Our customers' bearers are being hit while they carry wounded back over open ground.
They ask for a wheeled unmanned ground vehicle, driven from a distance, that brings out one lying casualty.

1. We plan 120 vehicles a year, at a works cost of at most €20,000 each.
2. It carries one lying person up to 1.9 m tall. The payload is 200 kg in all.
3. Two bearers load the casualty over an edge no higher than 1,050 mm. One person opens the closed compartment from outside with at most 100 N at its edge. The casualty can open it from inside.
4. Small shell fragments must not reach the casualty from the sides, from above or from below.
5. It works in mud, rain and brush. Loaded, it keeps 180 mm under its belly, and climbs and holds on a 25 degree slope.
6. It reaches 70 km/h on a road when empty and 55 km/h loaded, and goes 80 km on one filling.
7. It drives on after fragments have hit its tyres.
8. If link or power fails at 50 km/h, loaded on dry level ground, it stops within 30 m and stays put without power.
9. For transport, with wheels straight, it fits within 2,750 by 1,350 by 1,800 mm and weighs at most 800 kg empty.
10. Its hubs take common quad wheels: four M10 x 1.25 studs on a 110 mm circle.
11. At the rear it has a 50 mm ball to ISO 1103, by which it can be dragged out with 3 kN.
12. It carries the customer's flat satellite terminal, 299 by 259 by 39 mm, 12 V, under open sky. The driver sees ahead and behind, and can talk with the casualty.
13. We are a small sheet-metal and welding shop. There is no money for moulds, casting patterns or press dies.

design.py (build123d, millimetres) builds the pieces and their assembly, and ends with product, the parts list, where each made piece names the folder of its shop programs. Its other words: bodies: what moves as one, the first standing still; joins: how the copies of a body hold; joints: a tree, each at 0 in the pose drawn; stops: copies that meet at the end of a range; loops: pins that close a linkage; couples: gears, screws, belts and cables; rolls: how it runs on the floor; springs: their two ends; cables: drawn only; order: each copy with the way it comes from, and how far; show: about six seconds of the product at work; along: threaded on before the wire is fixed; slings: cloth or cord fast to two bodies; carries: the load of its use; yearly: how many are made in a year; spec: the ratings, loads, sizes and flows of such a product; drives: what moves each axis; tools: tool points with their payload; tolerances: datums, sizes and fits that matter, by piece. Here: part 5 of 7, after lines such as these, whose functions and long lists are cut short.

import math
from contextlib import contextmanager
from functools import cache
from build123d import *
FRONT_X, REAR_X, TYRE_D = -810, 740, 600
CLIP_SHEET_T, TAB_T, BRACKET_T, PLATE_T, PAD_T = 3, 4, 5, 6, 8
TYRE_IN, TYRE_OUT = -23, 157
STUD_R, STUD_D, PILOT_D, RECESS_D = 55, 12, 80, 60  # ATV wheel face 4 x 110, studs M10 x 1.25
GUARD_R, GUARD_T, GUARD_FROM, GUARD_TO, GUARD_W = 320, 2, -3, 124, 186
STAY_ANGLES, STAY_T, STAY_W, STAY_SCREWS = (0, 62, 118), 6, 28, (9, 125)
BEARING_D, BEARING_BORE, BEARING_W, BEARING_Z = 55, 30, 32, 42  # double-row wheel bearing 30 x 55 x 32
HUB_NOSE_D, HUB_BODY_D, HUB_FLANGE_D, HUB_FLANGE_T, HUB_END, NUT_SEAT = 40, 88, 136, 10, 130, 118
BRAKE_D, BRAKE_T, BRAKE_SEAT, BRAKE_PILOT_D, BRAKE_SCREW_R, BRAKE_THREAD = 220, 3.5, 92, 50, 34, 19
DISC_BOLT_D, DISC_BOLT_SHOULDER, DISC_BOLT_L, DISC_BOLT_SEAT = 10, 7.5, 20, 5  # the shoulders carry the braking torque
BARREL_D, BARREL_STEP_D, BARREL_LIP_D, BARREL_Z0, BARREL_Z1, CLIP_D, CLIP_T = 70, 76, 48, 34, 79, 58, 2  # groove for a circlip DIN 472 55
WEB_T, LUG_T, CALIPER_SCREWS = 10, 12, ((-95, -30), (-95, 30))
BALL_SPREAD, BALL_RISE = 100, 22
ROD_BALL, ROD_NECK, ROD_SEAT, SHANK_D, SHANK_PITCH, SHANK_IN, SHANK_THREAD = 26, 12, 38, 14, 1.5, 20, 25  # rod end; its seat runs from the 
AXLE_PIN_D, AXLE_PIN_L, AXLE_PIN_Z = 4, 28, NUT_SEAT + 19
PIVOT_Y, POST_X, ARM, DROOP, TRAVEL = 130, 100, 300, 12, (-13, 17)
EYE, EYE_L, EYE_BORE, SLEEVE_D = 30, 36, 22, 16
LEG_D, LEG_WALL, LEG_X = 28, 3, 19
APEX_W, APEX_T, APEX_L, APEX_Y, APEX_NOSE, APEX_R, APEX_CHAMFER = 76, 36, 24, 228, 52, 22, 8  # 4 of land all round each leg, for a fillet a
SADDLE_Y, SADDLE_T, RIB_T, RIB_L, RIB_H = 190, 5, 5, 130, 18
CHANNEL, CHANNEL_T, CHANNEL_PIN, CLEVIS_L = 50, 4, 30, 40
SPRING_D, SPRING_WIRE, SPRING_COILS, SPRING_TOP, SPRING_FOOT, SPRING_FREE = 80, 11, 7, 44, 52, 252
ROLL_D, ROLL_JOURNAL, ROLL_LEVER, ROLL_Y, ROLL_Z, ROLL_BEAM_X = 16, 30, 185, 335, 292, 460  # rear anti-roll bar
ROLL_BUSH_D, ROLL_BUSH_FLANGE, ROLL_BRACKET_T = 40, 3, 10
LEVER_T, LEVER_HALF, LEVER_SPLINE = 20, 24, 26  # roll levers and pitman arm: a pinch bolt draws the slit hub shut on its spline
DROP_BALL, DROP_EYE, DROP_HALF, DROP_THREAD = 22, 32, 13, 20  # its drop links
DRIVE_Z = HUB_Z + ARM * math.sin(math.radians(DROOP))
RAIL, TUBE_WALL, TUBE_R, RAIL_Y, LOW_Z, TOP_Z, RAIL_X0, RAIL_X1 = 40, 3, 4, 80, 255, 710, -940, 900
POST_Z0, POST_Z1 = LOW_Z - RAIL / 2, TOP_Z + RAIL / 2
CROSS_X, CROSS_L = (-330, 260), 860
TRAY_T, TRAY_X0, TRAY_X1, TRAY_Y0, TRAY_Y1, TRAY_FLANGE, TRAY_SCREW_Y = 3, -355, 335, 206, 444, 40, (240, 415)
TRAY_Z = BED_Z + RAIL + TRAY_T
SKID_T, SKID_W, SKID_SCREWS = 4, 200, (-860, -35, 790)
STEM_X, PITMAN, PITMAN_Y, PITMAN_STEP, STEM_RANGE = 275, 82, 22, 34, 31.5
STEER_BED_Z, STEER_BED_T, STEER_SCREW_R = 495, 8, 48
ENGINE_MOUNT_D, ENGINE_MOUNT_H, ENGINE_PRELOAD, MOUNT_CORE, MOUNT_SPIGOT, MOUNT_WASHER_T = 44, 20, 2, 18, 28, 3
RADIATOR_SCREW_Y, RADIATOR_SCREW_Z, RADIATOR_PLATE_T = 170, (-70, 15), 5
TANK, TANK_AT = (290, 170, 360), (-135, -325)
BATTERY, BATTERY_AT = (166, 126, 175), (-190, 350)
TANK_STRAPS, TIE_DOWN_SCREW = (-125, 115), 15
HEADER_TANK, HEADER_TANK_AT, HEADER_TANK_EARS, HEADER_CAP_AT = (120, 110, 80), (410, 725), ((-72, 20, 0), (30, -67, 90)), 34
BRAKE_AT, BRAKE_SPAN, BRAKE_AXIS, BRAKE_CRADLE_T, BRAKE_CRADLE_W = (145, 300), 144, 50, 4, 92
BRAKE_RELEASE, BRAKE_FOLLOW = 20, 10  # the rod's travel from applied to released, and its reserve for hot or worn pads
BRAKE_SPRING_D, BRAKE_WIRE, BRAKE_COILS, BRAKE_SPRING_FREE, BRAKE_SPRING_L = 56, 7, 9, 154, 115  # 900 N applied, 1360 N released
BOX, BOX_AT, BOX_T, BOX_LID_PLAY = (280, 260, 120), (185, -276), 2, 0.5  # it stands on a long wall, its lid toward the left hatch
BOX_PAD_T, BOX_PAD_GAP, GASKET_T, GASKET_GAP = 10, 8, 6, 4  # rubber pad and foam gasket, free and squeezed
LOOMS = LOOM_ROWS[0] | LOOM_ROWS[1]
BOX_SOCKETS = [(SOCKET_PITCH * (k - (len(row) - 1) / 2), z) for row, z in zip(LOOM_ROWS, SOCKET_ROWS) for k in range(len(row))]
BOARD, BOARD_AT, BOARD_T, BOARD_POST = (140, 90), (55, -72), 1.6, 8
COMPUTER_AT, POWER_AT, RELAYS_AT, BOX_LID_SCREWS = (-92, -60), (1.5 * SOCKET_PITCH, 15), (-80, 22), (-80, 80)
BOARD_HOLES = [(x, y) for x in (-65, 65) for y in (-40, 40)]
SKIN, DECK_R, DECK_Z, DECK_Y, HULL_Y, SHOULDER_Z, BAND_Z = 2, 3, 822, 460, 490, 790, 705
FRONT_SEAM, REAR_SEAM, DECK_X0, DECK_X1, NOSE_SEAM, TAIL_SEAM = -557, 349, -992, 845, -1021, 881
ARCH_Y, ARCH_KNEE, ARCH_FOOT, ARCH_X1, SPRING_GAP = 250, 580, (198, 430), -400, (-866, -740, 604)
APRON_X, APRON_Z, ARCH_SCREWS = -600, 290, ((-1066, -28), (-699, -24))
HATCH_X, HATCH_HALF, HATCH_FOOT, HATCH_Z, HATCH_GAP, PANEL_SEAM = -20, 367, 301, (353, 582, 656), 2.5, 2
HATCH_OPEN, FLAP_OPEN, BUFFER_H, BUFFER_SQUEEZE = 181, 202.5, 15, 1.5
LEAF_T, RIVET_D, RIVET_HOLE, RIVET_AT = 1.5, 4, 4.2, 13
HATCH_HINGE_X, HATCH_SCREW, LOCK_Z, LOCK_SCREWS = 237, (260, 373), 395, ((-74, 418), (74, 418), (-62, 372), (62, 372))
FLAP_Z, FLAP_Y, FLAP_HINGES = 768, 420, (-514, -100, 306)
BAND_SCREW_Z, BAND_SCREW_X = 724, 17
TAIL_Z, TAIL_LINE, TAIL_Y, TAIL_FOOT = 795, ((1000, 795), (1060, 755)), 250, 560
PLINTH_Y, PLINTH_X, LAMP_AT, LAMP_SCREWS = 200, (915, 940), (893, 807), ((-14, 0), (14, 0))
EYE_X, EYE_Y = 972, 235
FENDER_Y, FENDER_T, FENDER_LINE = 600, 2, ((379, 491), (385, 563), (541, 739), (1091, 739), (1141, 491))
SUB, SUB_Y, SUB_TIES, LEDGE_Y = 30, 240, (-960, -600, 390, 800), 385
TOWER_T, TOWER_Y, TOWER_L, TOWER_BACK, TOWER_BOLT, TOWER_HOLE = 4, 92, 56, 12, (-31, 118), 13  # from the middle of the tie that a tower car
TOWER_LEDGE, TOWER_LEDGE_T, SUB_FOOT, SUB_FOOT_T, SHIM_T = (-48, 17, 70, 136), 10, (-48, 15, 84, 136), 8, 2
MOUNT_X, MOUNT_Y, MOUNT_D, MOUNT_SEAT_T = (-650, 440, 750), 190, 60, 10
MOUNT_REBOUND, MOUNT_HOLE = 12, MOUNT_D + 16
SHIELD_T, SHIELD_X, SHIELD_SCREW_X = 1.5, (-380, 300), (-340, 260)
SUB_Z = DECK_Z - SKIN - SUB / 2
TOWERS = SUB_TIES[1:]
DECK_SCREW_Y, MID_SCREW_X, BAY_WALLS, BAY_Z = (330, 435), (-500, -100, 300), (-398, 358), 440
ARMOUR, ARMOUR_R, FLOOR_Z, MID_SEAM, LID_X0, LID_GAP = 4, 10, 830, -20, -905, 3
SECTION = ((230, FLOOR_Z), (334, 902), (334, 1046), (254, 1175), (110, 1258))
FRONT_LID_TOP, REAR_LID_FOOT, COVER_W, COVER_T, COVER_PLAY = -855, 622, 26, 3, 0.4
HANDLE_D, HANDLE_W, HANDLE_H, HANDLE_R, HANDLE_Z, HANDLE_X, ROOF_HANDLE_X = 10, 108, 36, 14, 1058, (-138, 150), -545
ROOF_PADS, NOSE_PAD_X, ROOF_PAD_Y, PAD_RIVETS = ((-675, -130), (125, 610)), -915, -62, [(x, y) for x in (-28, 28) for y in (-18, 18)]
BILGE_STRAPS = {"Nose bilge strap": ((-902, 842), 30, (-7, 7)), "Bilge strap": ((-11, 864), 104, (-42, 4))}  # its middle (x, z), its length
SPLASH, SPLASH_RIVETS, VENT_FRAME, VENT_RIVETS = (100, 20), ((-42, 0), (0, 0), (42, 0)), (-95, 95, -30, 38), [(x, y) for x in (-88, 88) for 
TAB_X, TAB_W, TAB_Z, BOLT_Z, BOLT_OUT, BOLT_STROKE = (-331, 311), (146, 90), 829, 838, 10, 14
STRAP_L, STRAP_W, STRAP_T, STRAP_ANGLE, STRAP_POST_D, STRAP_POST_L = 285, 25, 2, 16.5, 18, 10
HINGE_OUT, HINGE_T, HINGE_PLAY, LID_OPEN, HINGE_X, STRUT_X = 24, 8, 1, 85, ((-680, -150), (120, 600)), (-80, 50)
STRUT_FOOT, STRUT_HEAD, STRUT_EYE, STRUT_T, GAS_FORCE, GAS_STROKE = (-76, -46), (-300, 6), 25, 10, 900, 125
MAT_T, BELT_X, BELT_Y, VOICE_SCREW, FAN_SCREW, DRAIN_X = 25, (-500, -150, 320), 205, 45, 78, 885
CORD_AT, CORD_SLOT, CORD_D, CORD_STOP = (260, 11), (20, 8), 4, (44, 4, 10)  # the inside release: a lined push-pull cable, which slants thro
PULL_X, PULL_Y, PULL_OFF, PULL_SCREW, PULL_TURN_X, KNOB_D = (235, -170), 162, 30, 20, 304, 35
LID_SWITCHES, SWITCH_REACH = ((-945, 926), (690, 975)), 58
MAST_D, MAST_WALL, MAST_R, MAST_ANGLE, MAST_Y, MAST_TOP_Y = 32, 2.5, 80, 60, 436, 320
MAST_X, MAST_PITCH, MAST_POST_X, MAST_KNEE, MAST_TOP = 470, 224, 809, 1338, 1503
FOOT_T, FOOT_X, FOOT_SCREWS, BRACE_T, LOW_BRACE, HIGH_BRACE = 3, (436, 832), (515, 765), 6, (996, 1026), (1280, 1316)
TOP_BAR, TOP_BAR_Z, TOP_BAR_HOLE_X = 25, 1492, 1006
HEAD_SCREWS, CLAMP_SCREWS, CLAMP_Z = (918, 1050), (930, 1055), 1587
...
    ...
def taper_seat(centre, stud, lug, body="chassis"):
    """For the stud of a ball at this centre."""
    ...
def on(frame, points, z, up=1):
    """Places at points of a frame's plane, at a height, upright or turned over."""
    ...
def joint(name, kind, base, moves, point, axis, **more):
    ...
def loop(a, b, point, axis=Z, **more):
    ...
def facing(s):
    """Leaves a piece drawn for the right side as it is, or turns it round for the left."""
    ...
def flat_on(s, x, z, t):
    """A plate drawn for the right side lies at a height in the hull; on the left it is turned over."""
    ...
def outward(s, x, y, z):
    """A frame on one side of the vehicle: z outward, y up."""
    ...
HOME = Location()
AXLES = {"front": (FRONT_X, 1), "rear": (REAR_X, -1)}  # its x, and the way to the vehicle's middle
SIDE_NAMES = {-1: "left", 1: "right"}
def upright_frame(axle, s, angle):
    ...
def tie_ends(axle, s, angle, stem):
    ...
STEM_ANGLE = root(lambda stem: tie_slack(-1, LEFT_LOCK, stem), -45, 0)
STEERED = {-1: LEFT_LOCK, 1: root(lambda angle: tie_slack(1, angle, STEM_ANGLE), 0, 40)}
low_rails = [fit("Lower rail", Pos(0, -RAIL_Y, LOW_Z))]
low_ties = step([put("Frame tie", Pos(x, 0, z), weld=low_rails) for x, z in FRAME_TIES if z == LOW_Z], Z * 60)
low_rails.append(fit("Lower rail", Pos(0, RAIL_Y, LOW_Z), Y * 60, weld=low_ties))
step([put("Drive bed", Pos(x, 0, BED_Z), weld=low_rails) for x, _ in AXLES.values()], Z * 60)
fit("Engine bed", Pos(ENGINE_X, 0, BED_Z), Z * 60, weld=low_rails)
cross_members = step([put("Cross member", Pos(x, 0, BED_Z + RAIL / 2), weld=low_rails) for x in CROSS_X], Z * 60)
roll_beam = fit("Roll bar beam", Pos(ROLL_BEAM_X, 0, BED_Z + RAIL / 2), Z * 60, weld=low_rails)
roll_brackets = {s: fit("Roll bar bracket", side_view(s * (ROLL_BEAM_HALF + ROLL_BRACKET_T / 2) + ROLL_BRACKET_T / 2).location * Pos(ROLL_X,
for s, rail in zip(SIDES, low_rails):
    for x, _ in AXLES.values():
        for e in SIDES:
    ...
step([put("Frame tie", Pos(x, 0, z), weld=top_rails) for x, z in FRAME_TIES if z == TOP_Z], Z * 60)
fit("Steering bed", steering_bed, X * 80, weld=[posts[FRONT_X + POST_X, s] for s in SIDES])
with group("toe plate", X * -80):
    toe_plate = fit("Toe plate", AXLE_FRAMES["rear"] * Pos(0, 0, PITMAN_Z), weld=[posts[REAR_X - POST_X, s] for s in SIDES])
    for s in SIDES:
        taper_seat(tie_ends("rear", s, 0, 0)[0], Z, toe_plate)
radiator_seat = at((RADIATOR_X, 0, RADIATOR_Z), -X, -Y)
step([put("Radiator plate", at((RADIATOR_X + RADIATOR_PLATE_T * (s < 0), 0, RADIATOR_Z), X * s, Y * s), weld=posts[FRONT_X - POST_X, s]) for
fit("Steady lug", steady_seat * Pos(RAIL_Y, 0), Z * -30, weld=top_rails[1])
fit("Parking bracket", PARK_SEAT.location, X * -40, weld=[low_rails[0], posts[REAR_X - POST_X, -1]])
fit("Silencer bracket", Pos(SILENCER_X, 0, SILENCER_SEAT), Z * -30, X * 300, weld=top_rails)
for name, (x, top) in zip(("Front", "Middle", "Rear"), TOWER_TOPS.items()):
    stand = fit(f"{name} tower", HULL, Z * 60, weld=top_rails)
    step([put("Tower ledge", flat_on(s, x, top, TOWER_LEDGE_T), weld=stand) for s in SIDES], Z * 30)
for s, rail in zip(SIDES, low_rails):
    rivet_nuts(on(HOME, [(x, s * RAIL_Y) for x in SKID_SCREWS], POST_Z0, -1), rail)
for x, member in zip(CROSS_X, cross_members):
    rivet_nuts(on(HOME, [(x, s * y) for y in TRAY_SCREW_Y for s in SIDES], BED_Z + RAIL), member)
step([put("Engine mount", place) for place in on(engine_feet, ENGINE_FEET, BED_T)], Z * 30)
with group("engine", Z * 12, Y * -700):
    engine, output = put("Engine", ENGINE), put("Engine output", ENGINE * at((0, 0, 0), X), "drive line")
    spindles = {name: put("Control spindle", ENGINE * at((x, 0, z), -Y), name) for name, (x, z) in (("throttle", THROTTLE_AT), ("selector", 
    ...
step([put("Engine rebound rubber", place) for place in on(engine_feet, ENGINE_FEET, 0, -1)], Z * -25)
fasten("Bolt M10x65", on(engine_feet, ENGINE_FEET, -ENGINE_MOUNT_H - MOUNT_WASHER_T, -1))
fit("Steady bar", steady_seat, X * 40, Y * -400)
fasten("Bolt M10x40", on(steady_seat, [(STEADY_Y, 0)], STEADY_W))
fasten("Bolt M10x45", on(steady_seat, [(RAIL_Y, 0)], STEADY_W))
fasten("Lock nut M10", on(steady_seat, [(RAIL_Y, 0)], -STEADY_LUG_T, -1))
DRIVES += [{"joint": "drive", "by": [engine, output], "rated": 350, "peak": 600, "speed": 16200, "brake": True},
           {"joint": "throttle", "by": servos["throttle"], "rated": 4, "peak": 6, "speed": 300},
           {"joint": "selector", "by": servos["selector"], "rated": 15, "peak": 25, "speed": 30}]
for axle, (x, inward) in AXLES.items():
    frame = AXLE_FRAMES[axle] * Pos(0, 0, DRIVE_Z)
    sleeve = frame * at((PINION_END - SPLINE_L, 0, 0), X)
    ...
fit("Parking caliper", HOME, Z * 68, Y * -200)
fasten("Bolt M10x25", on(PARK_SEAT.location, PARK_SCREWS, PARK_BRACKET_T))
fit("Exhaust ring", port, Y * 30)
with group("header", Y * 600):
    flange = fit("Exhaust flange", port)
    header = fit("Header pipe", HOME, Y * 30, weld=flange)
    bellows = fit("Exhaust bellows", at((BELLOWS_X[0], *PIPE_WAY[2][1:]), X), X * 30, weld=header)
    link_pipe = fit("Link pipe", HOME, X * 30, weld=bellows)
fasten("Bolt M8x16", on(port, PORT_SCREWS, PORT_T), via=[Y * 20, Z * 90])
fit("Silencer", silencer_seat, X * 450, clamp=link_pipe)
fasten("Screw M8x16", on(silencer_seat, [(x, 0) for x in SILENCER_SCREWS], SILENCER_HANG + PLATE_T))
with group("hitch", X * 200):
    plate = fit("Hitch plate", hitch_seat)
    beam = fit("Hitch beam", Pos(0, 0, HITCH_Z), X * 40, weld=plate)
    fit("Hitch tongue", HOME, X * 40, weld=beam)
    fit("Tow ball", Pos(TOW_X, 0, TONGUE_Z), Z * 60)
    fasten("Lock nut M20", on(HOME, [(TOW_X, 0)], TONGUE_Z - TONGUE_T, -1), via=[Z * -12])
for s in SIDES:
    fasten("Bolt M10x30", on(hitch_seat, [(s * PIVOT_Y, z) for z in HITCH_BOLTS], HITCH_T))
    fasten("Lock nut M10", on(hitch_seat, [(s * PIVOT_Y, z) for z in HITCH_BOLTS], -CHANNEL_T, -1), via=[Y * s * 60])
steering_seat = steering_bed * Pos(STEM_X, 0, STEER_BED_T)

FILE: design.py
stem = steering_seat * Rot(0, 0, STEM_ANGLE)
pitman = Pos(FRONT_X + STEM_X, 0, PITMAN_Z) * Rot(0, 0, STEM_ANGLE + 180)
steering_unit = step([put("Steering unit", steering_seat), put("Steering stem", stem, "steering arm")], Z * 86, Y * -400)
for x, y in STEER_SCREWS:
    fasten("Bolt M10x20", on(steering_seat, [(x, y)], -STEER_BED_T, -1), via=[Y * math.copysign(300, y)])
with group("pitman arm", Z * -52, Y * -300):
    pitman_arm = fit("Pitman arm", pitman, body="steering arm", clamp=steering_unit[1])
    for point in PITMAN_HOLES:
        taper_seat(spot(pitman, *point, -BALL_RISE), Z, pitman_arm, "steering arm")
fasten("Lock nut M20", on(pitman, [(0, 0)], 0, -1), "steering arm", via=[Z * -11])
fasten("Bolt M10x45", [pitman * PINCH_BOLT], "steering arm")
joint("steering", "hinge", "chassis", "steering arm", pitman.position, -Z, range=[STEM_ANGLE - STEM_RANGE, STEM_ANGLE + STEM_RANGE])
DRIVES.append({"joint": "steering", "by": steering_unit, "rated": 220, "peak": 300, "speed": 36})


# ---------------------------------------------------------------- the four corners
def rod_end(hand, centre, shank, socket_body, stud_body):
    """Screwed into the tie rod that its shank points to, with its lock nut; its stud points up."""
    socket, name = at(centre, shank.cross(Z).cross(shank), shank), f"{hand}-hand rod end"
    with group(f"{socket_body} {name.lower()}", shank * -30):
        step([put(f"{name} socket", socket, socket_body), put(f"{name} stud", at(centre, Z), stud_body)])
        fit("Thin nut M14" if hand == "Right" else "Left-hand thin nut", socket * at((ROD_SEAT, 0, 0), -X, Y), shank * 34, body=socket_body)


def ball_nut(centre, stud, body):
    fit("Lock nut M12", at(centre + stud * SEAT_Z1, stud), stud * 15.5, body=body)


def fork_bolts(centres, along, body="chassis", via=()):
    """Bolts through a channel, head on the side that along points to."""
    fasten("Bolt M10x65", [at(c + along * CHANNEL / 2, along) for c in centres], body, via)
    fasten("Lock nut M10", [at(c - along * CHANNEL / 2, -along) for c in centres], body)


def wishbone(corner, which, frame, stud, via=()):
    body, up = f"{corner} {which} arm", way(frame, 0, 0, 1)
    with group(body, stud * -40, *via):
        nose = frame * Pos(0, APEX_Y, 0) * Rot(0, 180 * (which == "upper"), 0)
        apex = fit("Arm apex", nose, body=body)
        legs, eyes = [], [frame * at((e * POST_X, 0, 0), X) for e in SIDES]
        for e, place in zip(SIDES, eyes):
            start, end = Vector(e * POST_X, EYE / 2, 0), Vector(e * LEG_X, APEX_Y, 0)
            legs.append(fit("Arm leg", frame * at(start, end - start, X * e), up * 40, body=body, weld=apex))
            fit("Arm eye", place, up * 40, body=body, weld=legs[-1])
            if which == "upper":
                fit("Arm rib", frame * at(end, (end - start).cross(Z), end - start), up * -30, body=body, weld=[legs[-1], apex])
        if which == "upper":
            saddle = fit("Saddle", frame * Pos(0, SADDLE_Y, LEG_D / 2), up * 30, body=body, weld=[*legs, apex])
            fit("Clevis", frame * Pos(0, SADDLE_Y, LEG_D / 2 + SADDLE_T) * Rot(90, 0, 0), up * 30, body=body, weld=saddle)
        for e, place in zip(SIDES, eyes):
            eye = f"Arm eye-{len(PLACES['Arm eye']) - (e < 0)}"
            if e < 0:
                for end in SIDES:
                    seat = place * at((0, 0, end * EYE_L / 2), Z * -end)
                    fit("Pivot bush", seat, way(seat, 0, 0, -25), body=body, press=eye)
            else:
                fit("Floating bush", place, way(frame, 40, 0, 0), body=body, press=eye)
            fit("Pivot sleeve", place, way(frame, 50 * e, 0, 0))
        seat = nose * Pos(0, APEX_BALL, 0)
        socket, _ = step([put("Ball joint socket", seat, body, press=apex), put("Ball joint stud", at(seat.position, stud), f"{corner} upright")], way(seat, 0, 0, 40))
        fit("Ball joint clip", seat * at((0, 0, -APEX_T / 2), -Z), way(seat, 0, 0, -10), body=body, snap=socket)
    for e in SIDES:
        fork_bolts([frame.position + X * e * POST_X], X * e)
    ball_nut(spot(frame, 0, ARM, 0), stud, f"{corner} upright")


def build_corner(axle, s):
    (x, inward), corner = AXLES[axle], f"{axle} {SIDE_NAMES[s]}"
    angle, hand = STEERED[s] * (axle == "front"), -s * inward
    upright, wheel, shaft, tie = (f"{corner} {name}" for name in ("upright", "wheel", "half shaft", "tie rod"))
    U, (tie_in, tie_out) = upright_frame(axle, s, angle), tie_ends(axle, s, angle, STEM_ANGLE * (axle == "front"))
    W, out, inner = U * Rot(0, 0, 45 * (axle == "front")), way(U, 0, 0, 1), Vector(x, s * PIVOT_Y, DRIVE_Z)
    stays = [U * Rot(0, 0, a if s < 0 else 180 - a) for a in STAY_ANGLES]
    _, bar, stub = step([put("Inner joint", at(inner, Y * -s), f"{axle} axle"), put("Half shaft", at(inner, U.position - inner), shaft), put("Outer joint", W, wheel)], Y * s * 120)

    with group(upright, out * 150):
        web = fit("Upright web", U * (Pos(0, 0, BEARING_Z) if hand > 0 else Pos(0, 0, BEARING_Z + WEB_T) * Rot(0, 180, 0)), body=upright)
        barrel = fit("Bearing barrel", U, out * 40, body=upright, weld=web)
        lug_y = BALL_SPREAD - BALL_RISE
        lower = fit("Lower lug", U * at((0, LUG_T - lug_y, 0), -Y, X), out * -30, body=upright, weld=web)
        upper = fit("Steering lug", U * at((0, lug_y - LUG_T * (hand < 0), 0), Y * -hand, X * hand), out * -30, body=upright, weld=web)
        for centre, stud, lug in ((U.position - Z * BALL_SPREAD, Z, lower), (U.position + Z * BALL_SPREAD, -Z, upper), (tie_out, Z, upper)):
            taper_seat(centre, stud, lug, upright)
        if axle == "front":
            tubes = step([put("Mudguard stay", place, upright, weld=web) for place in stays[::2]], out * -20)
            bow = fit("Mudguard bow", stays[0 if s < 0 else -1] * Pos(0, 0, STAY_Z) * Rot(0, 0, BOW_START), out * -30, body=upright, weld=tubes)
            step([put("Mudguard strap", place, upright, weld=tube) for place, tube in zip(stays, (tubes[0], bow, tubes[1]))], out * 200)
        step([put("Bearing outer ring", U * Pos(0, 0, BEARING_Z), upright, press=barrel), put("Bearing inner ring", W * Pos(0, 0, BEARING_Z), wheel)], out * -100)
        fit("Circlip", U * Pos(0, 0, BEARING_Z - CLIP_T), out * -30, body=upright, snap=barrel)

    arms = {which: Pos(x, s * PIVOT_Y, DRIVE_Z + rise) * facing(s) * Rot(-DROOP, 0, 0) for which, rise in (("lower", -BALL_SPREAD), ("upper", BALL_SPREAD))}
    wishbone(corner, "lower", arms["lower"], Z)
    under_bow = [(-30, -90, -30), (75, -300, 0)] if s < 0 else [(45, 150, -30), (-45, 30, 0), (-15, 210, 0)]
    wishbone(corner, "upper", arms["upper"], -Z, [(0, s * 105, 90), *under_bow] * (axle == "front"))

    tie_base = "steering arm" if axle == "front" else "chassis"
    along = (tie_out - tie_in).normalized()
    past_ear = [Y * s * 600] if axle == "rear" else [Y * -34, out * 20, Z * 10, out * 50, (-100, -600, 0)] if s < 0 else [out * 36, Z * 12.5, Y * 600]
    with group(tie, Z * (SEAT_Z0 - STUD_END - 0.5), *past_ear):
        fit("Tie rod", at(tie_in + along * ROD_SEAT, along), body=tie)
        rod_end("Left", tie_in, along, tie, tie_base)
        rod_end("Right", tie_out, -along, tie, upright)
    ball_nut(tie_in, Z, tie_base)
    ball_nut(tie_out, Z, upright)

    top, foot = Vector(x, s * PIVOT_Y, TOP_Z), Vector(x, s * damper_foot()[0], damper_foot()[1])
    D, damper, piston = at(top, foot - top), f"{corner} damper", f"{corner} damper rod"
    off_forks = (X * s).cross(way(D, 0, 0, 1))
    past_bow = [off_forks * 50, Z * 30, way(D, 0, 0, -250)] if axle == "front" else [off_forks * 90]
    tube, plunger, spring = step([put("Damper body", D, damper), put("Damper rod", D, piston), put("Coil spring", D * Pos(0, 0, SPRING_TOP), damper)], *past_bow)
    fork_bolts([top], X, via=[X * POST_X, Y * s * 300])
    fork_bolts([foot], X * -inward, f"{corner} upper arm")

    with group(f"{corner} hub", out * 90):
        hub = fit("Hub", W, body=wheel)
        step([put("Wheel stud", place, wheel, press=hub) for place in on(W, circle_of(STUD_R, 4), FLANGE_Z)], out * -60)
        fit("Brake disc", W * Pos(0, 0, BRAKE_SEAT - BRAKE_T), out * -40, body=wheel)
        step([put("Disc bolt", place, wheel) for place in on(W, circle_of(BRAKE_SCREW_R, 4, 45), BRAKE_SEAT - BRAKE_T, -1)], out * (-DISC_BOLT_L - 2))
    fit("Axle nut", W * Pos(0, 0, NUT_SEAT), out * 40, body=wheel)
    fit("Axle pin", W * Pos(0, 0, AXLE_PIN_Z), way(W, AXLE_PIN_L + 2, 0, 0), body=wheel, press=stub)
    fit("Caliper" if axle == "front" else "Rear caliper", U * facing(hand), way(U, -70 * hand, 0, 0), body=upright)
    fasten("Bolt M8x25", on(U * facing(hand), CALIPER_SCREWS, BEARING_Z, -1), upright)

    if axle == "front":
        with group(f"{corner} mudguard", out * 200):
            guard = fit("Mudguard", U * facing_guard(s), body=upright)
            fit("Mudguard bead", U * Pos(0, 0, TYRE_IN - 3 + GUARD_W - GUARD_BEAD_D / 2) * Rot(0, 0, GUARD_FROM if s < 0 else 180 - GUARD_TO), Z * 30, body=upright, weld=guard)
        for stay in stays:
            fasten("Screw M6x16", [stay * at((GUARD_R, 0, z), -X) for z in STAY_SCREWS], upright, via=[out * 250])
            fasten("Lock nut M6", [stay * at((STAY_TOP, 0, z), X) for z in STAY_SCREWS], upright)

    # The coil spring between the damper's two seats carries the corner, and its travel ends inside the damper
    joint(f"{corner} suspension", "hinge", "chassis", f"{corner} lower arm", arms["lower"].position, X * s, range=list(TRAVEL), holds_by=[tube, plunger])
    joint(f"{corner} upper arm", "hinge", "chassis", f"{corner} upper arm", arms["upper"].position, X * s)
    joint(f"{corner} swivel", "ball", f"{corner} lower arm", upright, spot(arms["lower"], 0, ARM, 0), Z)
    joint(f"{corner} tie rod", "ball", upright, tie, tie_out, along)
    joint(f"{corner} damper pivot", "hinge", "chassis", damper, top, X * s)
    joint(f"{corner} damper", "slide", damper, piston, top, (top - foot).normalized())
    joint(wheel, "hinge", upright, wheel, U.position, out * -s)
    joint(shaft, "ball", f"{axle} axle", shaft, inner, (U.position - inner).normalized())
    loop(f"{corner} upper arm", upright, spot(arms["upper"], 0, ARM, 0), type="ball")
    loop(tie, tie_base, tie_in, type="ball")
    loop(piston, f"{corner} upper arm", foot, X)
    loop(shaft, wheel, U.position, type="ball")
    COUPLES.append({"follows": wheel, "drive": f"{axle} axle", "ratio": 1, "between": [stub, bar], "unit": True})
    SPRINGS.append({"copy": spring, "from": [damper, spot(D, 0, 0, SPRING_TOP)], "to": [piston, spot(D, 0, 0, SPRING_TOP + SPRING_L)]})
    STOPS.extend({"joint": f"{corner} suspension", "at": end, "between": [tube, plunger]} for end in TRAVEL)
    return corner, U, W, hand, arms["upper"]


def facing_guard(s):
    """The mudguard hangs down behind the tyre on both sides."""
    return HOME if s < 0 else Pos(0, 0, 2 * (TYRE_IN - 3) + GUARD_W) * Rot(0, 180, 0)


CORNERS = [build_corner(axle, s) for axle in AXLES for s in SIDES]

# ---------------------------------------------------------------- anti-roll bar
for s in SIDES:
    fit("Roll bar bush", outward(s, ROLL_X, ROLL_Y - ROLL_BUSH_FLANGE, ROLL_Z), Y * s * 20, press=roll_brackets[s])
roll_bar = fit("Anti-roll bar", outward(1, ROLL_X, 0, ROLL_Z), Y * -750, body="left roll lever")
for s, side in SIDE_NAMES.items():
    lever, link, arm = f"{side} roll lever", f"{side} drop link", f"rear {side} lower arm"
    foot, head = (Vector(p.X, s * p.Y, p.Z) for p in (DROP_FOOT, DROP_HEAD))
    hub = at((ROLL_X, s * ROLL_Y, ROLL_Z), Y * s, X)
    fit("Roll lever", hub, Y * s * (LEVER_T + 3), X * -150, Z * -200, body=lever, clamp=roll_bar)
    fasten("Bolt M10x45", [hub * PINCH_BOLT], lever)
    step([put("Drop link", at(foot, head - foot, X), link), put("Drop link ball", at(foot, X), arm), put("Drop link ball", at(head, Y), lever)], X * -60, Z * -200)
    fasten("Bolt M10x40", [at(foot - X * DROP_HALF, -X)], arm)
    fasten("Bolt M10x60", [at(head - Y * s * (DROP_HALF + LEVER_T), Y * -s)], lever)
    fasten("Lock nut M10", [at(head + Y * s * DROP_HALF, Y * s)], lever, via=[X * -40])
    # The right lever turns against the left one as the bar twists
    joint(lever, "hinge", "chassis" if s < 0 else "left roll lever", lever, (ROLL_X, s * ROLL_Y, ROLL_Z), Y, **({"flexes": roll_bar} if s > 0 else {}))
    joint(link, "ball", arm, link, foot, (head - foot).normalized())
    loop(link, lever, head, type="ball")

# ---------------------------------------------------------------- cooling, trays, brake and control box
fit("Radiator", radiator_seat, X * -40)
fasten("Bolt M8x20", on(radiator_seat, RADIATOR_SCREWS, -RADIATOR_PLATE_T, -1))
fit("Skid plate", Pos(0, 0, POST_Z0), Z * -130)
fasten("Screw M6x16", on(HOME, [(x, s * RAIL_Y) for x in SKID_SCREWS for s in SIDES], POST_Z0 - SKID_T, -1))

for s, unit, size, centre, strap, straps in ((-1, "Fuel tank", TANK, TANK_AT, "Tank strap", TANK_STRAPS), (1, "Battery", BATTERY, BATTERY_AT, "Battery strap", [0])):
    with group(f"{SIDE_NAMES[s]} tray", Y * s * 300):
        clinch(on(HOME, TRAY_NUTS[s], TRAY_Z - TRAY_T, -1), fit(f"{SIDE_NAMES[s].title()} tray", Pos(0, 0, TRAY_Z - TRAY_T)), size=6)
    fasten("Screw M6x16", on(HOME, [(x, s * y) for x in CROSS_X for y in TRAY_SCREW_Y], TRAY_Z))
    fit(unit, Pos(*centre, TRAY_Z), Y * s * 250)
    for e, point in zip(SIDES, clamp_screws(size, centre)):
        fit("Hold down", Pos(*point, TRAY_Z) * facing(-e), Z * 14, Y * s * 200)
    fasten("Screw M6x10", on(HOME, clamp_screws(size, centre), TRAY_Z + SKIN))
    step([put(strap, Pos(centre[0] + x, centre[1], TRAY_Z)) for x in straps], Z * (size[2] + 30))
    fasten("Screw M6x10", on(HOME, strap_screws(size, centre, straps), TRAY_Z + STRAP_T))

BRAKE = Pos(*BRAKE_AT, TRAY_Z)
with group("brake unit", Y * 200):
    cradle = fit("Brake cradle", BRAKE)
    for s in SIDES:
        fit("Brake cheek", BRAKE * outward(s, 0, BRAKE_CRADLE_W / 2, 0), Y * s * 20, weld=cradle)
    step([put("Master cylinder", BRAKE), put("Master piston", BRAKE, "brake rod")], X * 90)
    fit("Limiting valve", BRAKE * REAR_OUTLET.location, Y * -12)
    fasten("Screw M6x12", on(BRAKE * end_view(BRAKE_SPAN / 2).location, BRAKE_SCREWS, -BRAKE_CRADLE_T, -1))
    spring_seat = BRAKE * ROD_LINE * Pos(0, 0, SPRING_X)
    collar_seat = spring_seat * Pos(0, 0, BRAKE_SPRING_L)
    fit("Spring collar", collar_seat, Z * 90, body="brake rod")
    brake_spring = fit("Brake spring", spring_seat, Z * 90)  # closed up in a spring compressor
    brake_actuator = step([put("Brake actuator", BRAKE), put("Brake rod", BRAKE, "brake rod")], X * -145)
    fasten("Screw M6x12", on(BRAKE * end_view(-BRAKE_SPAN / 2).location, ACTUATOR_SCREWS, BRAKE_CRADLE_T))
fasten("Screw M6x12", on(HOME, CRADLE_SCREWS, TRAY_Z + BRAKE_CRADLE_T))
# Without current the spring's 900 N build up in 0.5 s, against the actuator's shunted motor: 5.8 MPa and 3380 N at the front tyres, 3.4 MPa on one piston a side and 980 N at the rear.
# That is 0.5 g laden and 0.64 g empty, and on any ground the front wheels lock first; the parking caliper holds the vehicle once it stands.
joint("brake", "slide", "chassis", "brake rod", spot(BRAKE, 0, 0, BRAKE_AXIS), X, range=[-BRAKE_RELEASE, BRAKE_FOLLOW])
DRIVES.append({"joint": "brake", "by": brake_actuator, "rated": 1500, "peak": 2000, "speed": 40})
SPRINGS.append({"copy": brake_spring, "from": ["chassis", spring_seat.position], "to": ["brake rod", collar_seat.position]})

CONTROL = Pos(*BOX_AT, TRAY_Z + BOX_PAD_GAP + BOX[1] / 2) * Rot(90, 0, 0)
fit("Box pad", Pos(*BOX_AT, TRAY_Z), Z * 30)

with group("control box", Z * 5, Y * -250):
    box = fit("Box pan", CONTROL)
    clinch(on(CONTROL, MODULE_SCREWS, 0, -1), box)
    clinch(on(HOME, BOX_SCREWS, TRAY_Z + BOX_PAD_GAP + BOX_T), box, size=6)
    for e in SIDES:
        clinch([CONTROL * at((e * (BOX[0] / 2 - BOX_T), y, LID_SCREW_Z), X * -e) for y in BOX_LID_SCREWS], box)
    step([put("Board standoff", place, press=box) for place in on(CONTROL * Pos(*BOARD_AT), BOARD_HOLES, 0)], Y * 20)
    for name, (centre, screws) in {"Interface board": (BOARD_AT, BOARD_HOLES), **MODULES}.items():
        seat, screw, t = (BOARD_POST, "Screw M3x6", BOARD_T) if name == "Interface board" else (BOX_T, "Screw M4x8", 4)
        fit(name, CONTROL * Pos(*centre, seat), Z * 8 * (centre[1] < 0) - Y * 8, Y * -150)
        fasten(screw, on(CONTROL * Pos(*centre), screws, seat + t))
    sockets = [CONTROL * at((x, BOX[1] / 2, z), Y) for x, z in BOX_SOCKETS]
    step([put(f"{kind} connector", place) for kind, place in zip(LOOMS.values(), sockets)], Z * 40)
    step([put("Connector nut", place * at((0, 0, -BOX_T), -Z)) for place in sockets], Z * -14)
fasten("Screw M6x20", on(HOME, BOX_SCREWS, TRAY_Z - TRAY_T, -1))
with group("box lid", Y * -100):
    box_lid = fit("Box lid", CONTROL)
    fit("Box gasket", CONTROL * Pos(0, 0, BOX[2] + GASKET_GAP - GASKET_T), Y * 40, glue=box_lid)
for e in SIDES:
    fasten("Screw M4x8", [CONTROL * at((e * (BOX[0] / 2 + BOX_T + BOX_LID_PLAY), y, LID_SCREW_Z), X * e) for y in BOX_LID_SCREWS])

# ---------------------------------------------------------------- hull
UP, AFT_WAY = way(HULL, 0, 0, 1), way(HULL, 1, 0, 0)
MOUNTS = [(x, s * MOUNT_Y) for x in MOUNT_X for s in SIDES]


def swing(body, place, angle, holds_by):
    """A door swings outward once its lock is turned."""
    joint(body, "hinge", "chassis", body, spot(place, 0, 0, KNUCKLE + 0.2), way(place, -1, 0, 0), range=[0, angle], after={f"{body} lock": 90}, holds_by=holds_by)


def build_hatch(s, panel):
    body, barrel = f"{SIDE_NAMES[s]} hatch", f"{SIDE_NAMES[s]} hatch lock"
    door = HULL * outward(s, HATCH_X, HULL_Y, 0)
    lock, buffers = door * Pos(0, LOCK_Z, 2 * SKIN), [(e * HATCH_SCREW[0], HATCH_SCREW[1]) for e in SIDES]
    step([put("Hatch stop", door * Pos(0, HATCH_SCREW[1]) * facing(e) * Pos(HATCH_SCREW[0], 0), weld=panel) for e in SIDES], Y * -s * 30)
    with group(body, Y * s * 30):
        hatch = fit("Hatch", door, body=body)
        clinch(on(door, LOCK_SCREWS, 0, -1), hatch, body)
        step([put("Hatch buffer", place, body) for place in on(door, buffers, 0)], Y * -s * 30)
        fasten("Screw M6x8", on(door, buffers, SKIN), body)
    for place in on(door, [(e * HATCH_HINGE_X, HINGE_Z) for e in SIDES], SKIN):
        hinge = step([put("Hatch hinge leaf", place), put("Hatch hinge strap", place, body)], Y * s * 20)
        step([put("Rivet", place * Pos(e * RIVET_AT, up * RIVET_AT, LEAF_T), "chassis" if up > 0 else body) for e in SIDES for up in SIDES], Y * s * 10)
    swing(body, place, HATCH_OPEN, hinge)
    fit("Lock plate", door * Pos(0, 0, SKIN), Y * s * 20, body=body)
    fasten("Screw M4x6", on(door, LOCK_SCREWS, 2 * SKIN), body)
    unit = step([put("Hatch lock", lock, body), put("Hatch lock barrel", lock, barrel)], Y * s * 30)
    fit("Panel nut", lock * at((0, 0, -2 * SKIN), -Z), Y * -s * 18, body=body)
    fit("Lock cam", lock * Pos(0, 0, CAM_Z), Y * -s * 70, UP * -300, body=barrel)
    fasten("Screw M5x10", on(lock, [(0, 0)], CAM_Z, -1), barrel)
    joint(barrel, "hinge", body, barrel, lock.position, Y * s, holds_by=unit)  # it turns 90 degrees, between stops inside the lock


def build_flap(s, band):
    body, cam = f"{SIDE_NAMES[s]} flap", f"{SIDE_NAMES[s]} flap lock"
    rim = HULL * Pos(FLAP_X, 0, 0) * facing(-s)
    latch = rim * FLAP_LATCH.location
    flap = fit("Rim flap", rim, UP * 40, body=body)
    for x in FLAP_HINGES:
        place = HULL * outward(s, x, HULL_Y, FLAP_Z) * Rot(0, 0, 180)
        step([put("Flap hinge leaf", place, weld=band), put("Flap hinge strap", place, body, weld=flap)], Y * s * 20)
    swing(body, place, FLAP_OPEN, "hand")
    unit = step([put("Flap latch", latch, body), put("Flap latch cam", latch * Pos(-10, 0), cam)], way(latch, 0, 0, -8), UP * -60, Y * -s * 40, UP * -500)
    fasten("Screw M4x6", on(latch, [(-50, 0), (50, 0)], 0), body)
    joint(cam, "hinge", body, cam, spot(latch, -10, 0, 0), way(latch, 0, 0, 1), holds_by=unit)  # it turns 90 degrees, between stops inside the latch


step([put("Tower shim", flat_on(s, TOWERS[1], SUB_FOOT_Z - SHIM_T, SHIM_T)) for s in SIDES], UP * 20)
with group("hull frame", UP * 600):
    sub_rails = [fit("Subframe rail", HULL * Pos(0, -SUB_Y, SUB_Z))]
    sub_ties = step([put("Subframe tie", HULL * Pos(x, 0, SUB_Z), weld=sub_rails) for x in SUB_TIES], UP * 50)
    sub_rails.append(fit("Subframe rail", HULL * Pos(0, SUB_Y, SUB_Z), Y * 50, weld=sub_ties))
    for x, tie in zip(TOWERS, sub_ties[1:]):
        step([put("Subframe foot", flat_on(s, x, SUB_FOOT_Z, SUB_FOOT_T), weld=tie) for s in SIDES], UP * -30)
    for x, tie in zip(MOUNT_X, sub_ties[1:]):
        step([put("Mount seat", HULL * Pos(x, s * MOUNT_Y, MOUNT_Z - MOUNT_SEAT_T), weld=[tie, rail]) for s, rail in zip(SIDES, sub_rails)], UP * -30)
    for s, rail in zip(SIDES, sub_rails):
        side = SIDE_NAMES[s]
        riggers = step([put("Outrigger", HULL * Pos(x, 0, SUB_Z) * facing(s), weld=rail) for x in SUB_TIES], UP * 50)
        fit("Ledge rail", HULL * Pos(0, s * LEDGE_Y, SUB_Z), UP * 50, weld=riggers[1:3])
        fit("Deck bar", HULL * Pos(0, s * DECK_SCREW_Y[1], DECK_Z - SKIN - PLATE_T), UP * 30, weld=riggers[:2])
        fit("Mast pad", HULL * at((0, s * MAST_Y, DECK_Z - SKIN - PAD_T * (s > 0)), Z * s), UP * 30, weld=riggers[2:])
        step([put("Hanger", HULL * Pos(x, 0, 0) * facing(s), weld=rigger) for x, rigger in zip((FRONT_SEAM, REAR_SEAM), riggers[1:3])], UP * -40)
        arch = fit(f"Arch wall {side}", HULL, Y * s * 40, weld=rail)
        slope = HULL * at(Vector(0, s * ARCH_Y, ARCH_KNEE), Vector(0, -s * ARCH_SLOPE.z_dir.Y, ARCH_SLOPE.z_dir.Z), X * -s)
        clinch(on(slope, [(-s * x, v) for x, v in ARCH_SCREWS], -SKIN, -1), arch, size=6)
        fasten("Screw M6x8", on(slope, [(-s * x, v) for x, v in ARCH_SCREWS], 0))
        walls = step([put("Bay wall", HULL * at((x, 0, 0), X * s, Y * s), weld=rail) for x in BAY_WALLS], UP * -40)
        panel = fit(f"Side panel {side}", HULL, Y * s * 40, weld=walls)
        band = fit("Side band", HULL * outward(s, FLAP_X, HULL_Y - SKIN, 0), UP * 60, weld=panel)
        rivet_nuts(on(HULL, [(x, s * SUB_Y) for x in MID_SCREW_X], DECK_Z - SKIN), rail)
        rivet_nuts(on(HULL, [(x, s * SUB_Y) for x in SHIELD_SCREW_X], MOUNT_Z, -1), rail)
        for x, rigger in zip(SUB_TIES, riggers):
            rivet_nuts(on(HULL, [(u, v) for u, v in FRONT_DECK_SCREWS + REAR_DECK_SCREWS if u == x and v * s > 0], DECK_Z - SKIN), rigger)
        build_flap(s, band)
        build_hatch(s, panel)
    for s in SIDES:
        fit("Lead grommet", HULL * outward(s, ARCH_LEAD[0], ARCH_Y - SKIN, ARCH_LEAD[1]), Y * s * 20)
    header_tank = HULL * at((BAY_WALLS[0] + SKIN, *HEADER_TANK_AT), X, Y)
    step([put("Anchor pad", header_tank * Pos(x, y) * Rot(0, 0, angle), weld=walls[0]) for x, y, angle in HEADER_TANK_EARS], AFT_WAY * 30)
    fit("Header tank", header_tank, AFT_WAY * 20, UP * -60, Y * -40, UP * -600)
    fasten("Screw M6x10", on(header_tank, [ear[:2] for ear in HEADER_TANK_EARS], PAD_T + 4))
    step([put("Capsule mount", place) for place in on(HULL, MOUNTS, MOUNT_Z)], UP * 50)
    step([put("Capsule rebound rubber", place) for place in on(HULL, MOUNTS, MOUNT_Z - MOUNT_SEAT_T, -1)], UP * -20)
    fasten("Bolt M10x20", on(HULL, MOUNTS, MOUNT_Z - MOUNT_SEAT_T - MOUNT_REBOUND - MOUNT_WASHER_T, -1))
    fit("Heat shield", HULL * Pos(0, 0, MOUNT_Z - SHIELD_T), UP * -600)
    fasten("Screw M6x16", on(HULL, SHIELD_SCREWS, MOUNT_Z - SHIELD_T, -1))
TOWER_BOLTS = [(x + TOWER_BOLT[0], s * TOWER_BOLT[1]) for x in TOWERS for s in SIDES]
step([put("Washer M10", place) for place in on(HULL, TOWER_BOLTS, MOUNT_Z)], UP * 40)
fasten("Bolt M10x25", on(HULL, TOWER_BOLTS, MOUNT_Z + WASHERS[10][2]), via=[UP * 20])

with group("front section", AFT_WAY * -700):
    front_deck = fit("Front deck", HULL)
    nose = fit("Nose plate", HULL, AFT_WAY * -60, weld=front_deck)
    for s in SIDES:
        fit(f"Nose cheek {SIDE_NAMES[s]}", HULL, Y * s * 60 - AFT_WAY * 60, weld=[front_deck, nose])
        fit("Arch doubler", HULL * side_view(s * (HULL_Y - 1.5 * SKIN) + SKIN / 2).location, Y * -s * 30)
        step([put("Arch rivet", HULL * outward(s, x, HULL_Y, z)) for x, z in ARCH_RIVETS], Y * s * 10)
    fit("Lead grommet", HULL * Pos(*NOSE_LEAD, DECK_Z - SKIN), UP * 20)
fasten("Screw M6x16", on(HULL, FRONT_DECK_SCREWS, DECK_Z))
fasten("Screw M6x8", on(HULL, NOSE_SCREWS, DECK_Z))
fit("Middle deck", HULL, UP * 40)
fasten("Screw M6x16", on(HULL, MID_DECK_SCREWS, DECK_Z))
with group("rear section", UP * 350):
    rear_deck = fit("Rear deck", HULL)
    deck_step = fit("Deck step", HULL, UP * 40, weld=rear_deck)
    with group("tail plate", AFT_WAY * 60):
        tail = fit("Tail plate", HULL, weld=deck_step)
        clinch(on(HULL * TAIL_SLOPE.location, VISOR_SCREWS, -SKIN, -1), tail)
    for s in SIDES:
        corner = fit(f"Tail corner {SIDE_NAMES[s]}", HULL, Y * s * 60, weld=tail)
        fit("Fender ledge", HULL * at((0, 0, FENDER_LINE[2][1] - FENDER_T - PLATE_T * (s > 0)), Z * s), Y * s * 60, weld=[rear_deck, corner])
    lamps = {s: HULL * outward(s, LAMP_AT[0], PLINTH_Y, LAMP_AT[1]) for s in SIDES}
    with group("plinth", UP * 40):
        plinth = fit("Plinth", HULL, weld=tail)
        for lamp in lamps.values():
            clinch(on(lamp, LAMP_SCREWS, -SKIN, -1), plinth)
    step([put("Lashing eye", HULL * outward(s, EYE_X, EYE_Y, TAIL_Z), weld=tail) for s in SIDES], UP * 40)
    fit("Tail visor", HULL * TAIL_SLOPE.location, UP * 40)
    fasten("Screw M4x6", on(HULL * TAIL_SLOPE.location, VISOR_SCREWS, SKIN))
    step([put("Lead grommet", place) for place in on(HULL, [(LAMP_AT[0], s * LAMP_LEAD_Y) for s in SIDES], TAIL_Z - SKIN)], UP * -20)
    step([put("Loom grommet", place) for place in on(HULL, [CABIN_LEAD, ANTENNA_LEAD], DECK_Z - SKIN)], UP * 20)
    for s, lamp in lamps.items():
        fit("Marker lamp", lamp, Y * s * 20)
        fasten("Screw M4x8", on(lamp, LAMP_SCREWS, 3))
    for name, point in (("Stop button", STOP_BUTTON), ("Key switch", KEY_SWITCH)):
        seat = HULL * at((TAIL_LINE[1][0], *point), X)
        fit(name, seat, AFT_WAY * 60)
        fit("Panel nut", seat * at((0, 0, -SKIN), -Z), AFT_WAY * -50)
fasten("Screw M6x16", on(HULL, REAR_DECK_SCREWS, DECK_Z))
for s in SIDES:
    fasten("Screw M6x8", [HULL * outward(s, x + e * BAND_SCREW_X, HULL_Y, BAND_SCREW_Z) for x in (FRONT_SEAM, REAR_SEAM) for e in SIDES])

# ---------------------------------------------------------------- capsule
LIDS, LID_PARTS = {"front": (FORE, 0), "rear": (AFT, 1)}, ("lid", "bolt", "pull", "gas spring", "gas spring rod")


def rivet_on(name, seat, points, t, body="chassis", inside=False):
    """A plate on the armour's outer face, or behind it; its rivets come from outside."""
    place, out = HULL * seat.location, way(HULL * seat.location, 0, 0, 20)
    copy = fit(name, place * Pos(0, 0, (-ARMOUR - t) * inside), -out if inside else out, body=body)
    step([put("Seam rivet" if t == COVER_T else "Pad rivet", head, body) for head in on(place, points, t * (not inside))], out)
    return copy


with group("capsule", UP * 60):
    tubs = [fit("Front tub", HULL)]
    tubs.append(fit("Rear tub", HULL, AFT_WAY * 40, weld=tubs[0]))
    fan, voice = HULL * INLET.location * at((0, 4, -ARMOUR), -Z), HULL * VOICE_SEAT.location * at((0, 0, -ARMOUR), -Z)
    for seat, pitch, tub in ((fan, FAN_SCREW, tubs[0]), (voice, VOICE_SCREW, tubs[1])):
        step([put("Anchor pad", seat * Pos(s * pitch, 0), weld=tub) for s in SIDES], way(seat, 0, 0, 60))
    step([put("Anchor pad", HULL * at((x, s * BELT_Y, FLOOR_Z + ARMOUR), Z, Y), weld=tubs[x > MID_SEAM]) for x in BELT_X for s in SIDES], UP * 30)
    hood = fit("Nose hood", HULL, UP * 60, Y * -60, weld=tubs[0])
    with group("capsule nose", AFT_WAY * -60):
        fit("Capsule nose", HULL, weld=[tubs[0], hood])
        for seat in NOSE_SPLASH:
            rivet_on("Splash strip", seat, SPLASH_RIVETS, COVER_T, inside=True)
    with group("capsule spine", AFT_WAY * 60):
        spine = fit("Capsule spine", HULL, weld=tubs[1])
        for seat in TAIL_SPLASH:
            rivet_on("Splash strip", seat, SPLASH_RIVETS, COVER_T, inside=True)
    quarters = {s: fit(f"Capsule quarter {SIDE_NAMES[s]}", HULL, AFT_WAY * 60 + Y * s * 60, weld=[tubs[1], spine]) for s in SIDES}
    jamb = fit("Capsule jamb", HULL, Y * -60, weld=[tubs[1], quarters[-1]])
    switches = [HULL * at(landing(body["left side"].offset(-ARMOUR - COVER_PLAY), (x, 0, z), Y).origin, -body["left side"].z_dir, X * -math.copysign(1, x)) for body, (x, z) in zip((FORE, AFT), LID_SWITCHES)]
    for seat, wall in zip(switches, (hood, jamb)):
        way_in = [way(seat, 0, 0, 60), way(seat, 250, 0, 0), UP * 400]
        fit("Anchor pad", seat, *way_in, weld=wall)
        fit("Lid switch", seat, *way_in)
        fasten("Screw M6x10", on(seat, [(0, 0)], PAD_T + 4), via=way_in)
    frames = [rivet_on("Vent frame", vent, VENT_RIVETS, COVER_T) for vent in OUTLETS]
    for vent, wall in zip((INLET, *(vent.offset(COVER_T) for vent in OUTLETS)), (tubs[0], *frames)):
        fit("Vent hood", HULL * vent.location, way(HULL * vent.location, 0, 0, 30), weld=wall)
    for name in BILGE_STRAPS:
        rivet_on(name, *bilge_seat(name), COVER_T)
    rivet_on("Roof pad", roof_seat(FORE, NOSE_PAD_X, COVER_PLAY), PAD_RIVETS, BRACKET_T)
    for name, (body, k) in LIDS.items():
        fit(f"{name.title()} keeper", HULL * latch_frame(body, TAB_X[k]) * at((KEEPER_X, 0, 0), X, Y), Y * -40, weld=tubs[k])
        step([put("Wall lug", HULL * hinge_frame(body, x), weld=tubs[k]) for x in HINGE_X[k]], Y * 40)
        fit("Strut foot", HULL * hinge_frame(body, STRUT_X[k]), Y * -60, weld=tubs[k])
    for name, (_, k) in LIDS.items():
        fit(f"{name.title()} sill seal", HULL, UP * 30, glue=tubs[k])
        fit(f"{name.title()} hinge seal", HULL, Y * -30, glue=tubs[k])
    step([put("Floor grommet", place) for place in on(HULL, [CABIN_LEAD, ANTENNA_LEAD], FLOOR_Z)], UP * -20)
    fit("Cabin fan", fan, way(fan, 0, 0, 150), AFT_WAY * 200, UP * 300)
    fasten("Screw M6x10", on(fan, [(s * FAN_SCREW, 0) for s in SIDES], PAD_T + 4), via=[Y * -150, AFT_WAY * 200, UP * 300])
    fit("Voice unit", voice * Pos(0, 0, PAD_T), Y * -300, AFT_WAY * -100, UP * 400)
    fasten("Screw M6x10", on(voice, [(s * VOICE_SCREW, 0) for s in SIDES], PAD_T + 4), via=[Y * -300, AFT_WAY * -100, UP * 400])
    nose_camera = HULL * NOSE_CAMERA_SEAT.location
    fit("Nose camera", nose_camera, Y * -30)
    fasten("Screw M5x10", on(nose_camera, [(0, -22), (0, 22)], -ARMOUR, -1), via=[Y * 200, AFT_WAY * 300, UP * 400])
for x, y in MOUNTS:
    fasten("Bolt M10x16", on(HULL, [(x, y)], FLOOR_Z + ARMOUR), via=[way(HULL, min(550 - x, 0), -y, 0), UP * 450])
mat = fit("Mat", HULL * FLOOR_TOP.location, UP * 80, glue=tubs)
step([put("Head rest", HULL * Pos(HEAD_REST_X, s * HEAD_REST_Y, FLOOR_Z + ARMOUR + MAT_T), glue=mat) for s in SIDES], UP * 40)
step([put("Belt", HULL * Pos(x, 0, FLOOR_Z + ARMOUR + PAD_T)) for x in BELT_X], UP * 30)
fasten("Screw M6x8", on(HULL, [(x, s * BELT_Y) for x in BELT_X for s in SIDES], FLOOR_Z + ARMOUR + PAD_T + 2))

for name, (body, k) in LIDS.items():
    lid_body, bolt, pull, tube, plunger = (f"{name} {part}" for part in LID_PARTS)
    L, strut = HULL * latch_frame(body, TAB_X[k]), HULL * hinge_frame(body, STRUT_X[k])
    hinges = [HULL * hinge_frame(body, x) for x in HINGE_X[k]]
    axis, out = way(strut, 1, 0, 0), way(L, 0, 0, 1)
    with group(lid_body, way(strut, 0, -40, 40)):
        shell = fit(f"{name.title()} lid", HULL, body=lid_body)
        for cover in (("Nose seam cover", "Front lid edge"), ("Rear lid edge", "Tail seam cover"))[k]:
            fit(cover, HULL, UP * 60, body=lid_body, **({"weld": shell} if cover == "Front lid edge" else {}))
        for row in (NOSE_RIVETS, MIDDLE_RIVETS + TAIL_RIVETS)[k]:
            seats = [HULL * seat.offset(COVER_T).location for seat in row]
            step([put("Seam rivet", seat, lid_body) for seat in seats], way(seats[0], 0, 0, 12))
        grip = HULL * landing(body["left upper"], (HANDLE_X[k], 0, HANDLE_Z), Y).location
        fit("Handle", grip, way(grip, 0, 0, 20), body=lid_body, weld=shell)
        for x in ROOF_PADS[k]:
            rivet_on("Roof pad", roof_seat(body, x), PAD_RIVETS, BRACKET_T, lid_body)
        lugs = step([put("Lid lug", place * Pos(HINGE_T + HINGE_PLAY, 0, 0), lid_body, weld=shell) for place in hinges], UP * 40)
        fit("Strut arm", strut, UP * -60, body=lid_body, weld=shell)
        tab = fit(f"{name.title()} latch tab", L, out * 20, body=lid_body, weld=shell)
        fit("Strap post", L * Pos(*STRAP_TOP), out * 20, body=lid_body, weld=shell)
        fit("Cable stop", L * Pos(*CORD_STOP[:2]), out * 20, body=lid_body, weld=tab)
        inside = L * at((PULL_X[k], PULL_Y, -ARMOUR), -Z)
        step([put("Anchor pad", inside * Pos(*point) * Rot(0, 0, 90), lid_body, weld=shell) for point in PULL_SCREWS], out * -40)
        holder, knob = step([put("Pull case", inside, lid_body), put("Pull knob", inside, pull)], out * -40)
        fasten("Screw M6x10", on(inside, PULL_SCREWS, PAD_T + 4), lid_body)
        if name == "front":
            fit("Handle", HULL * landing(body["roof"], (ROOF_HANDLE_X, 0, 0), Z).location, UP * 20, body=lid_body, weld=shell)
            lap = fit("Seam lap", HULL, AFT_WAY * 100, body=lid_body, weld=shell)
            fit("Seam seal", HULL, AFT_WAY * 100, body=lid_body, glue=lap)
        else:
            roof = HULL * Pos(*ANTENNA_AT, SECTION[4][1])
            fit("Antenna", roof, UP * 30, body=lid_body)
            fasten("Nut M16", on(roof, [(0, 0)], -ARMOUR, -1), lid_body)
    for place in hinges:
        fit("Hinge pin", place * at((HINGE_T, 0, 0), X), axis * 22)
    case, pin = step([put("Spring bolt case", L, lid_body, weld=tab), put("Spring bolt", L, bolt)], way(L, 16, 0, 0), out * 30)
    fit("Cord grommet", L * CORD_SEAT * Pos(0, 0, -ARMOUR), out * 20, body=lid_body)
    strap = fit("Release strap", L * STRAP_LINE, out * 30, body=lid_body)
    for point, z, carrier in (((STRAP_PIN, 0), STRAP_Z, bolt), (STRAP_TOP, STRAP_POST_L, lid_body)):
        fit("Washer M6", L * Pos(*point, z + STRAP_T), out * 10, body=carrier)
        fasten("Screw M6x12", on(L, [point], z + STRAP_T + WASHERS[6][2]), carrier)
    SLINGS.append([strap, lid_body, bolt])
    foot, head = (strut * at((STRUT_T, *p), X) for p in (STRUT_FOOT, STRUT_HEAD))
    G = at(head.position, foot.position - head.position, axis)
    reach, held_open = [UP * -70 - Y * 60, AFT_WAY * (300, -300)[k], Y * -100, UP * 400], {"aside": {copy: UP * 700 - AFT_WAY * 500 for part in LID_PARTS for copy in BODIES[f"front {part}"]}} if k else {}
    gas = step([put("Gas spring", G, tube), put("Gas spring rod", G, plunger)], axis * 30, *reach, **held_open)
    step([put("Strut pin", foot), put("Strut pin", head, lid_body)], axis * 36, *reach, **held_open)
    joint(lid_body, "hinge", "chassis", lid_body, hinges[0].position, -axis, range=[0, LID_OPEN], after={bolt: BOLT_STROKE, **({} if k else {"rear bolt": BOLT_STROKE, "rear lid": LID_OPEN})}, holds_by=gas)
    joint(bolt, "slide", lid_body, bolt, spot(L, 0, 0, BOLT_LINE), way(L, 1, 0, 0), range=[0, BOLT_STROKE], holds_by=[case, pin])
    joint(pull, "slide", lid_body, pull, spot(inside, 0, 0, PULL_OFF), way(L, -1, 0, 0), range=[0, BOLT_STROKE], holds_by=[holder, knob])
    COUPLES.append({"follows": pull, "drive": bolt, "ratio": 1, "cable": True})
    joint(plunger, "hinge", "chassis", plunger, foot.position, axis)
    joint(tube, "slide", plunger, tube, foot.position, way(G, 0, 0, -1))
    loop(tube, lid_body, head.position, axis)
    STOPS += [{"joint": lid_body, "at": 0, "between": [shell, tubs[k]]}, {"joint": lid_body, "at": LID_OPEN, "between": [lugs[0], tubs[k]]}]
    STOPS += [{"joint": slide, "at": end, "between": pair} for slide, pair in ((bolt, [case, pin]), (pull, [holder, knob])) for end in (0, BOLT_STROKE)]

# ---------------------------------------------------------------- mast and head
LEG_LINE = Vector(cos(MAST_ANGLE), 0, sin(MAST_ANGLE))
with group("mast", UP * 800):
    legs = {}
    for s in SIDES:
        side = SIDE_NAMES[s]
        with group(f"{side} mast frame", *([Y * 60] if s > 0 else [])):
            foot = fit(f"Mast foot {side}", HULL)
            turned = HOME if s < 0 else at(on_leg(MAST_FOOT_Z, 0, 1), LEG_LINE, -HOOP) * at(on_leg(MAST_FOOT_Z), LEG_LINE, HOOP).inverse()
            legs[s] = [fit("Mast front leg", HULL * turned, way(HULL, *LEG_LINE) * 40, weld=foot), fit(f"Mast rear leg {side}", HULL, UP * 40, weld=foot)]
            for name in ("Lower brace", "Upper brace"):
                fit(name, HULL * side_view(s * MAST_Y + BRACE_T / 2).location, Y * s * 40, weld=legs[s])
            top_bar = fit("Top bar", HULL * Pos(TOP_BAR_X, s * TOP_BAR_Y, TOP_BAR_Z), UP * 60 + AFT_WAY * 60 / tan(MAST_ANGLE), weld=legs[s])
            rivet_nuts(on(HULL, [(x, s * TOP_BAR_Y) for x in HEAD_SCREWS], TOP_BAR_Z + TOP_BAR / 2), top_bar)
        if s < 0:
            bars = [fit("Cross bar", HULL * at(on_leg(MAST_TOP, rear, 0) - HOOP * BRACE_T / 2, HOOP, Y), way(HULL, *HOOP) * (80 * rear - 40), weld=legs[s][rear]) for rear in (0, 1)]
    JOINS += [[bar, leg, "weld"] for bar, leg in zip(bars, legs[1])]
    for s in SIDES:
        for rear in (0, 1):
            end = on_leg(MAST_TOP, rear, s)
            cap = HULL * at(end, end - on_leg(MAST_KNEE, rear, s))
            fit("Tube cap", cap, way(cap, 0, 0, 20), press=legs[s][rear])
        fit("Tube cap", HULL * at(front_leg_way(s)[0], -LEG_LINE), way(HULL, *LEG_LINE) * -20, press=legs[s][0])
for s in SIDES:
    fasten("Bolt M8x16", on(HULL, [(x, s * MAST_Y) for x in FOOT_SCREWS], MAST_FOOT_Z), via=[Y * s * 60])
HEAD_X = sum(HEAD_SCREWS) / 2
